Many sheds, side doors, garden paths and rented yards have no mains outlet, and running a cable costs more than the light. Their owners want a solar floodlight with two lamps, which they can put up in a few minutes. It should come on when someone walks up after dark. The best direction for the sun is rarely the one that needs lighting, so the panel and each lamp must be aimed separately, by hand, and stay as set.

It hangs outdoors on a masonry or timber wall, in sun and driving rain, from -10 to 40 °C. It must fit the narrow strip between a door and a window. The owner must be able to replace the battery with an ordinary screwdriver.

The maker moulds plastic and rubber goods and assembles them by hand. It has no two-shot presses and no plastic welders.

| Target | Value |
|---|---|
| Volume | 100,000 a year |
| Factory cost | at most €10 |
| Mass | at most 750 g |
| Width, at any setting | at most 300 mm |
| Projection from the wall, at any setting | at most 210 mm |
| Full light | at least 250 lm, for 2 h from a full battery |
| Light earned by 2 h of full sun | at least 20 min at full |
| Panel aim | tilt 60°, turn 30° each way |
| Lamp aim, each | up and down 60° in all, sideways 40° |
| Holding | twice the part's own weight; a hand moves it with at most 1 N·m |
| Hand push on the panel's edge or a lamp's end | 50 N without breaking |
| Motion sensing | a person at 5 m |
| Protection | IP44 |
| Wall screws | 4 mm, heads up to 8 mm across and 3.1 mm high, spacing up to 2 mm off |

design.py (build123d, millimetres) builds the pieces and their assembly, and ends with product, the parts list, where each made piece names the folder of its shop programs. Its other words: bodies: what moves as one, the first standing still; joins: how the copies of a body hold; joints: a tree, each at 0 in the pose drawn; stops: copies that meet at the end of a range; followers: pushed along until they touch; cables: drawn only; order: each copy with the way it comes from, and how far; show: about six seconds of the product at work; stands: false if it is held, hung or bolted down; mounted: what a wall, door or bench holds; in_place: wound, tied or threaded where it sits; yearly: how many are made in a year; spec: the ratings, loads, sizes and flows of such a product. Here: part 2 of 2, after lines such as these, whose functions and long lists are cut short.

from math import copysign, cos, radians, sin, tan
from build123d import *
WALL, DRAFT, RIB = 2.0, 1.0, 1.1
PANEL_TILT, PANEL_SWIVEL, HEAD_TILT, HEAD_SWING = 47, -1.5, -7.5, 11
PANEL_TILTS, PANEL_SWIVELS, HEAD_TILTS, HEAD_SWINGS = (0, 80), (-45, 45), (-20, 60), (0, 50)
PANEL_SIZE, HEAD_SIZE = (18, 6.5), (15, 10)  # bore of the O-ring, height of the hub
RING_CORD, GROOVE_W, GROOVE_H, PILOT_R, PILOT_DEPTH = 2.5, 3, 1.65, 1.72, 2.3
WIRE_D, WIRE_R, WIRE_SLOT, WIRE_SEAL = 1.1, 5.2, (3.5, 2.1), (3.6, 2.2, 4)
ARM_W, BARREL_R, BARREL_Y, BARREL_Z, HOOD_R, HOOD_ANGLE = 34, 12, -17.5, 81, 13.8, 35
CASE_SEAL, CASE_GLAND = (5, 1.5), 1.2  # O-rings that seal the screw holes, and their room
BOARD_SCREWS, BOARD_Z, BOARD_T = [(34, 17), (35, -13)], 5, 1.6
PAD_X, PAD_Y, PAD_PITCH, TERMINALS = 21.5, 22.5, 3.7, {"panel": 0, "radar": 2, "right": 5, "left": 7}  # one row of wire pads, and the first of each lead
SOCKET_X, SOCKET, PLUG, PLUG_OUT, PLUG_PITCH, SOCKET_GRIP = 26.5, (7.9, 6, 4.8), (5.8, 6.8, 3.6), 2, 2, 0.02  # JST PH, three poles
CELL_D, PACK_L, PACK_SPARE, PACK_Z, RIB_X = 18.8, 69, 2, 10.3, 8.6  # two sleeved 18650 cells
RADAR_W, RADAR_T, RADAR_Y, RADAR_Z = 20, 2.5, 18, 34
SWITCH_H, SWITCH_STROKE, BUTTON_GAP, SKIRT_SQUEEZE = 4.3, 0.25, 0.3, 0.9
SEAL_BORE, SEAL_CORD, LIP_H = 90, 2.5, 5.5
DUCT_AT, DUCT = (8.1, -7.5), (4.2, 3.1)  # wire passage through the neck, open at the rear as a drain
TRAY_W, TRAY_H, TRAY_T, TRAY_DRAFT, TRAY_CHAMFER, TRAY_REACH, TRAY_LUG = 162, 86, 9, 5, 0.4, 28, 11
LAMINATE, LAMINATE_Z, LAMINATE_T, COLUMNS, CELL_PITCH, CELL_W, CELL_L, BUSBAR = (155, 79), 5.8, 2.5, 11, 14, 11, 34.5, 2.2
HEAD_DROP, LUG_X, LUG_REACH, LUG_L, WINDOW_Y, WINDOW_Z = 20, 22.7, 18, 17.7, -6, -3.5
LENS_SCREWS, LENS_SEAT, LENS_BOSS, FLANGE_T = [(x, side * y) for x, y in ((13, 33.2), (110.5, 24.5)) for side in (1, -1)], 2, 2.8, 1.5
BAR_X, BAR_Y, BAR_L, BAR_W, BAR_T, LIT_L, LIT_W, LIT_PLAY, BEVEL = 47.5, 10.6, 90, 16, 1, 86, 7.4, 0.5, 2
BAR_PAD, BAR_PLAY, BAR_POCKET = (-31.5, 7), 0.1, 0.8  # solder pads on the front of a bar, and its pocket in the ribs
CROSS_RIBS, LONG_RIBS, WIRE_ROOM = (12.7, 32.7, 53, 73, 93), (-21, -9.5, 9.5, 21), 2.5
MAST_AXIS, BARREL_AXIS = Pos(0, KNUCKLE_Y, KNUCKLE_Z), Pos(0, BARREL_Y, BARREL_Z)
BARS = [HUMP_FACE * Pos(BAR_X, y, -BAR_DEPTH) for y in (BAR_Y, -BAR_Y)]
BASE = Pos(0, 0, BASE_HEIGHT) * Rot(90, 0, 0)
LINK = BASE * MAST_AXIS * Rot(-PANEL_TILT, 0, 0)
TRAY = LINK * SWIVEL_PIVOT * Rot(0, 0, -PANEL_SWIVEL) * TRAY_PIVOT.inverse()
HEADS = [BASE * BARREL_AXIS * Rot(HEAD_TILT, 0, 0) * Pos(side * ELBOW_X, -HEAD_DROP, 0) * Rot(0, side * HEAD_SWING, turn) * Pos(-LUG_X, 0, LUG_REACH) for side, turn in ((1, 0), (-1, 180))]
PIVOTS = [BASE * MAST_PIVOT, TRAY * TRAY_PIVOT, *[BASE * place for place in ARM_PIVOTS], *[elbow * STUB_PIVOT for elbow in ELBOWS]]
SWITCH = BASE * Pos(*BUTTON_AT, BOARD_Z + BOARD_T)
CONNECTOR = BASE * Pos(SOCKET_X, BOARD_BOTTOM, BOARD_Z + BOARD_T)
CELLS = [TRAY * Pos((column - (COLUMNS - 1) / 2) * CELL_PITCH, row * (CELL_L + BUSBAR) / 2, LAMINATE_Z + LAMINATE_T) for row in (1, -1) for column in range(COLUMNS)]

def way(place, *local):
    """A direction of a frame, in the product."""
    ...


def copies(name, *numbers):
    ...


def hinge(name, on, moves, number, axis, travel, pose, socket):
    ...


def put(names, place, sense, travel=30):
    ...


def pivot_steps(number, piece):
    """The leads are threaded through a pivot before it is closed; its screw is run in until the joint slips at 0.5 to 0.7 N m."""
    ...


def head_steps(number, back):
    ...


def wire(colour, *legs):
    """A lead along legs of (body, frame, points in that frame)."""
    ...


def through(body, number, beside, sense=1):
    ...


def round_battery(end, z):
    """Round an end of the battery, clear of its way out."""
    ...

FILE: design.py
def to_board(name, pin, end):
    number, top = TERMINALS[name] + pin, BOARD_Z + BOARD_T
    y, z = PAD_Y - number * PAD_PITCH, top + 1.3 + 1.1 * (number % 5)
    return "frame", BASE, [*round_battery(end, z), (PAD_X - 1, y + 2 * end, z), (PAD_X, y, top + 1), (PAD_X, y, top)]

def bar_pad(body, place, beside, pole):
    """From a pad round the bar's edge to behind it."""
    edge, behind = BAR_W / 2 + 0.9, -BAR_T - WIRE_ROOM / 2
    return body, place, [(BAR_PAD[0] + beside, pole * y, z) for y, z in ((BAR_PAD[1], 0.6), (edge - 0.2, 0.6), (edge, -1.5), (BAR_PAD[1], behind))]


def reverse(leg):
    return *leg[:2], leg[2][::-1]


WIRES = []
for pin, (colour, pole) in enumerate((("red", 1), ("black", -1))):
    w = 0.58 * pole
    WIRES.append(wire(colour, ("panel", TRAY, [(4 * pole, 0, LAMINATE_Z), (-w, 0, -8), (-w, -5, -TRAY_REACH)]), through("panel", 2, w),
                      ("link", LINK * Pos(DUCT_AT), [(-w, 0, 20.5), (-w, 0, 9)]), through("frame", 1, w, -1),
                      ("frame", BASE * MAST_AXIS, [(-4.2, -1.5 - w, -6), (-4.05, -1.5 - w, -14), (-4, -1.5 - w, -24), (0, -1.5 - w, -45)]), to_board("panel", pin, 1)))
    for n, (name, side) in enumerate((("right", 1), ("left", -1))):
        head, body = HEADS[n], f"{name} head"
        WIRES.append(wire(colour, bar_pad(body, head * BARS[0], -2, pole),
                          (body, head * Pos(LUG_X, side * WINDOW_Y), [(w - 2, -side * WINDOW_Y, 17.5), (w, 0, 3), (w, 0, -9), (4.8, w, -13)]),
                          through(f"{name} elbow", 5 + n, w, -1), through("frame", 3 + n, w, -1),
                          ("frame", BASE, [(side * 4 + w, BARREL_Y - 3.5, 65), (side * 3 + w, BARREL_Y - 4.5, 34), (side * 3 + w, -33, 30.7), (side * 2 + w, -38.5, 25)]), to_board(name, pin, -1)))
        WIRES.append(wire(colour, bar_pad(body, head * BARS[0], 1 + w, pole), reverse(bar_pad(body, head * BARS[1], 1 + w, pole))))
for pin, colour in enumerate(("yellow", "black", "red")):
    x, radar, plug = PLUG_PITCH * (pin - 1), RADAR_Z + RADAR_T / 2, SOCKET[2] / 2
    WIRES.append(wire(colour, ("frame", BASE, [(x, -PACK_L / 2, 15), (x, -PACK_L / 2 - 2, 13), *round_battery(-1, 7.1 - 1.2 * pin)]),
                      ("frame", CONNECTOR, [(x, -PLUG_OUT - 3, plug), (x, -PLUG_OUT, plug)])))
    WIRES.append(wire(colour, ("frame", BASE, [(x, RADAR_Y + RADAR_W / 2, radar), (x, PACK_L / 2, radar), (x, 41.5, 26)]), to_board("radar", pin, 1)))

RINGS = [*copies("Panel friction ring", 1, 2), *copies("Head friction ring", 1, 2, 3, 4)]
SCREWS = [*copies("Pivot screw", 1, 2), *copies("Head pivot screw", 1, 2, 3, 4)]
JOINTS = [
    hinge("panel tilt", "frame", "link", 1, (-1, 0, 0), PANEL_TILTS, PANEL_TILT, "Link-1"),
    hinge("panel swivel", "link", "panel", 2, way(LINK, 0, 1, 0), PANEL_SWIVELS, PANEL_SWIVEL, "Link-1"),
    hinge("right tilt", "frame", "right elbow", 3, (1, 0, 0), HEAD_TILTS, HEAD_TILT, "Elbow-1"),
    hinge("left tilt", "frame", "left elbow", 4, (1, 0, 0), HEAD_TILTS, HEAD_TILT, "Elbow-2"),
    hinge("right swing", "right elbow", "right head", 5, way(HEADS[0], 0, 1, 0), HEAD_SWINGS, HEAD_SWING, "Right head back-1"),
    hinge("left swing", "left elbow", "left head", 6, way(HEADS[1], 0, 1, 0), HEAD_SWINGS, HEAD_SWING, "Left head back-1"),
]
STUDS = ["Housing-1", "Panel tray-1", "Housing-1", "Housing-1", "Elbow-1", "Elbow-2"]
SOLAR = ["Solar laminate-1", *copies("Solar cell", *range(1, len(CELLS) + 1))]
FASTENERS = [[ring, f"Washer-{number}", screw] for number, (ring, screw) in enumerate(zip(RINGS, SCREWS), 1)]
BACKS = {"right head": "Right head back-1", "left head": "Left head back-1"}
HEAD_PIECES = [[name for step in head_steps(number, back) for name in step["put"]] for number, back in enumerate(BACKS.values(), 1)]
PRESS = BUTTON_GAP + SWITCH_STROKE
BLACK = {"material": "ASA", "finish": "#1b1b1d plastic"}
PANEL, TACT = "solar panel 5.5 V 270 mA, 11 cells laminated on glass-fibre board", "tactile switch 6 x 6 x 4.3, 1.6 N, 12 V 50 mA"
product = {
    "name": "Twin-head solar floodlight",
    "yearly": 100000,
    "pieces": {
        **{name: {"folder": name.lower().replace(" ", "_"), **BLACK} for name in (
            "Housing", "Rear cover", "Keyhole lid", "Link", "Mast cap", "Screw collar", "Panel tray", "Elbow", "Right head back", "Left head back")},
        "Knuckle cap": {"folder": "knuckle_cap", **BLACK, "material": "TPE"},  # 90 Shore A
        "Small cap": {"folder": "small_cap", **BLACK, "material": "TPE"},
        "Washer": {"folder": "washer", "material": "stainless steel 304", "finish": "stainless steel"},
        "Reflector": {"folder": "reflector", "material": "ASA", "finish": "white plastic"},
        "Lens": {"folder": "lens", "material": "PC", "finish": "clear"},
        "Lens gasket": {"folder": "lens_gasket", "material": "silicone", "finish": "black rubber"},
        "Button": {"folder": "button", "material": "silicone", "finish": "#8793a5 rubber"},
        "Battery pad": {"folder": "battery_pad", "material": "foam", "finish": "black foam"},
        "End pad": {"folder": "end_pad", "material": "foam", "finish": "black foam"},
        "Control board": {"folder": "control_board", "material": "FR4", "finish": "green plastic"},
        "Solar laminate": {"bought": PANEL, "material": "FR4", "finish": "#202024 plastic", "grams": 58},
        "Solar cell": {"bought": PANEL, "material": "silicon", "finish": "#262a48 plastic", "grams": 0.2},
        "LED bar": {"bought": "COB LED bar 3 V 1.5 W 6500 K on aluminium, 90 x 16", "material": "aluminium", "finish": "#fff9b0 plastic", "grams": 4.7},

        "Battery": {"bought": "Li-ion battery pack 3.7 V 3000 mAh, two 18650 cells in parallel, chargeable at 0.27 A from -10 to 45 °C, with protection circuit and thermistor", "finish": "blue plastic", "grams": 88},
        "Battery plug": {"bought": "JST PHR-3 plug, 2 A, crimped on the pack's leads", "material": "PA6", "finish": "white plastic", "grams": 0.2},
        "Battery socket": {"bought": "JST S3B-PH-K-S socket, 2 A", "material": "PA6", "finish": "white plastic", "grams": 0.3},
        "Radar module": {"bought": "radar motion sensor module 5.8 GHz, 2.7 to 4.8 V 0.1 mA, 20 x 20", "material": "FR4", "finish": "green plastic", "grams": 2},
        "Switch": {"bought": TACT, "finish": "black plastic", "grams": 0.2},
        "Switch plunger": {"bought": TACT, "finish": "black plastic", "grams": 0.05},
        "Cover seal": {"bought": f"ORING {SEAL_BORE}x{SEAL_CORD}", "material": "rubber EPDM"},
        "Case screw seal": {"bought": "ORING {}x{}".format(*CASE_SEAL), "material": "rubber EPDM"},
        "Wire seal": {"bought": "silicone wire grommet for two 26 AWG leads, oval {} x {} x {}".format(*WIRE_SEAL), "material": "silicone", "finish": "black rubber", "grams": 0.03},
        "Panel sealant": {"bought": "elastic polyurethane sealant, UV-stable", "material": "TPU", "finish": "black rubber", "grams": 10},  # gunned in and cured
        "Panel friction ring": {"bought": f"ORING {PANEL_SIZE[0]}x{RING_CORD}", "material": "rubber EPDM"},  # 70 Shore A, fitted dry
        "Head friction ring": {"bought": f"ORING {HEAD_SIZE[0]}x{RING_CORD}", "material": "rubber EPDM"},
        "Pivot screw": {"bought": "TAPPING 4.2x9.5", "material": "stainless steel 304", "finish": "blackened steel"},
        "Head pivot screw": {"bought": "TAPPING 4.2x13", "material": "stainless steel 304", "finish": "blackened steel"},
        "Lens screw": {"bought": "TAPPING 2.2x8", "material": "stainless steel 304", "finish": "blackened steel"},
        "Case screw": {"bought": "TAPPING 2.9x9.5", "material": "stainless steel 304", "finish": "stainless steel"},
        "Board screw": {"bought": "TAPPING 2.2x8", "finish": "zinc steel"},
    },
    "bodies": {
        "frame": ["Housing-1"],
        "button": ["Button-1"],  # only its top moves, on a thin web that springs back
        "plunger": ["Switch plunger-1"],
        "link": ["Link-1", "Knuckle cap-1", "Screw collar-1"],
        "panel": ["Panel tray-1", "Wire seal-2", "Panel sealant-1", *SOLAR, *FASTENERS[1]],
        "right elbow": ["Elbow-1", "Small cap-1", *FASTENERS[4]],
        "left elbow": ["Elbow-2", "Small cap-2", *FASTENERS[5]],
        "right head": [*HEAD_PIECES[0], "Small cap-3"],
        "left head": [*HEAD_PIECES[1], "Small cap-4"],
    },
    "joins": [
        ["Solar laminate-1", "Panel sealant-1", "glue"], ["Panel sealant-1", "Panel tray-1", "glue"],
        *[[cell, SOLAR[0], "glue"] for cell in SOLAR[1:]],  # laminated by the panel's maker
        ["Battery pad-1", "Keyhole lid-1", "glue"], ["End pad-1", "Battery-1", "glue"],  # self-adhesive
        ["Radar module-1", "Housing-1", "glue"],  # a dab of silicone on each rib
        ["Keyhole lid-1", "Rear cover-1", "glue"], ["Mast cap-1", "Housing-1", "glue"], ["Screw collar-1", "Link-1", "glue"],  # solvent cement
        ["Switch-1", "Control board-1", "solder"], ["Battery socket-1", "Control board-1", "solder"], ["Battery plug-1", "Battery socket-1", "press"],
        *[[f"Wire seal-{n}", wall, "press"] for n, wall in enumerate([*STUDS[:4], *BACKS.values()], 1)],
        ["Knuckle cap-1", "Link-1", "press"], *[[f"Small cap-{n}", knuckle, "press"] for n, knuckle in enumerate(("Elbow-1", "Elbow-2", *BACKS.values()), 1)],
    ],
    "joints": [*JOINTS, *[{"name": name, "type": "slide", "on": "frame", "moves": body, "at": SWITCH.position, "axis": (0, 1, 0), "range": [0, stroke]}
                          for name, body, stroke in (("press", "button", PRESS), ("switch", "plunger", SWITCH_STROKE))]],
    "followers": [{"joint": "switch", "between": ["Switch plunger-1", "Button-1"], "toward": -1}],
    "stops": [*[{"joint": joint["name"], "at": end, "between": [studded, joint["holds_by"][1]]} for joint, studded in zip(JOINTS, STUDS) for end in joint["range"]],
              {"joint": "press", "at": 0, "between": ["Button-1", "Housing-1"]},
              {"joint": "press", "at": PRESS, "between": ["Button-1", "Switch plunger-1"]}],
    "cables": WIRES,
    "order": [
        {"group": "link", "steps": [{"put": ["Link-1"]}, *[put(RINGS[n], PIVOTS[n], -1) for n in (0, 1)]]},
        {"group": "panel", "steps": [{"put": ["Panel tray-1"]}, {"put": ["Panel sealant-1"], "in_place": "poured"}, put(SOLAR, TRAY, 1), put("Wire seal-2", PIVOTS[1], 1),
                                     *pivot_steps(2, "@link"), put("Screw collar-1", PIVOTS[1], 1)]},
        *[{"group": name, "steps": head_steps(n, back)} for n, (name, back) in enumerate(BACKS.items(), 1)],
        {"put": ["Housing-1"]},
        put("Wire seal-1", PIVOTS[0], 1), *pivot_steps(1, "@panel"),
        *[step for n in (3, 4) for step in (put([f"Wire seal-{n}", RINGS[n - 1]], PIVOTS[n - 1], 1), *pivot_steps(n, f"Elbow-{n - 2}"))],
        put(RINGS[4:], PIVOTS[4], 1), *pivot_steps(5, "@right head"), *pivot_steps(6, "@left head"),
        put("Mast cap-1", PIVOTS[0], -1), put("Knuckle cap-1", PIVOTS[0], 1), *[put(f"Small cap-{n}", PIVOTS[n + 1], 1) for n in (1, 2, 3, 4)],
        *[put(name, BASE, -1, 40) for name in ("Button-1", "Radar module-1")],
        {"group": "board", "steps": [{"put": ["Control board-1"]}, put(["Switch-1", "Switch plunger-1", "Battery socket-1"], BASE, 1)]},
        put("@board", BASE, -1), put(copies("Board screw", 1, 2), BASE, -1),
        {"group": "battery", "steps": [{"put": ["Battery-1"]}, {"put": ["End pad-1"], "from": way(BASE, 0, 1, 0), "travel": 10}]},
        put("@battery", BASE, -1, 40), {"put": ["Battery plug-1"], "path": [way(BASE, 0, -PLUG[1] + 1, 0), way(BASE, 0, 0, -30)]},
        {"group": "cover", "steps": [{"put": ["Rear cover-1"]}, put("Keyhole lid-1", BASE, 1), put(["Battery pad-1", "Cover seal-1", *copies("Case screw seal", 1, 2, 3, 4)], BASE, 1)]},
        put("@cover", BASE, -1), put(copies("Case screw", 1, 2, 3, 4), BASE, -1),
    ],
    "show": [
        {"move": {"panel tilt": 25, "panel swivel": 35}, "seconds": 1.2},
        {"move": {"press": PRESS}, "seconds": 0.3},
        {"move": {"press": 0}, "light": True, "seconds": 0.6},
        {"move": {"right tilt": 45, "left tilt": 25, "right swing": 30, "left swing": 30}, "light": True, "seconds": 2},
        {"move": {joint["name"]: 0 for joint in JOINTS}, "light": True, "seconds": 2},
    ],
    "stands": False,
    "mounted": ["Rear cover-1", "Housing-1"],  # by two keyholes and the tab
    "spec": {"volts": 3.7, "watts": 6, "ip": 44, "grams": 660, "loads": [  # a hand's firm push
        {"on": "Panel tray-1", "newtons": 50, "way": (-1, 0, 0), "at": (TRAY * Pos(TRAY_W / 2, TRAY_H / 3, WALL)).position},
        {"on": "Right head back-1", "newtons": 50, "way": way(HEADS[0], 0, -1, 0), "at": (HEADS[0] * Pos(*LENS_SCREWS[2], WALL)).position}]},
}
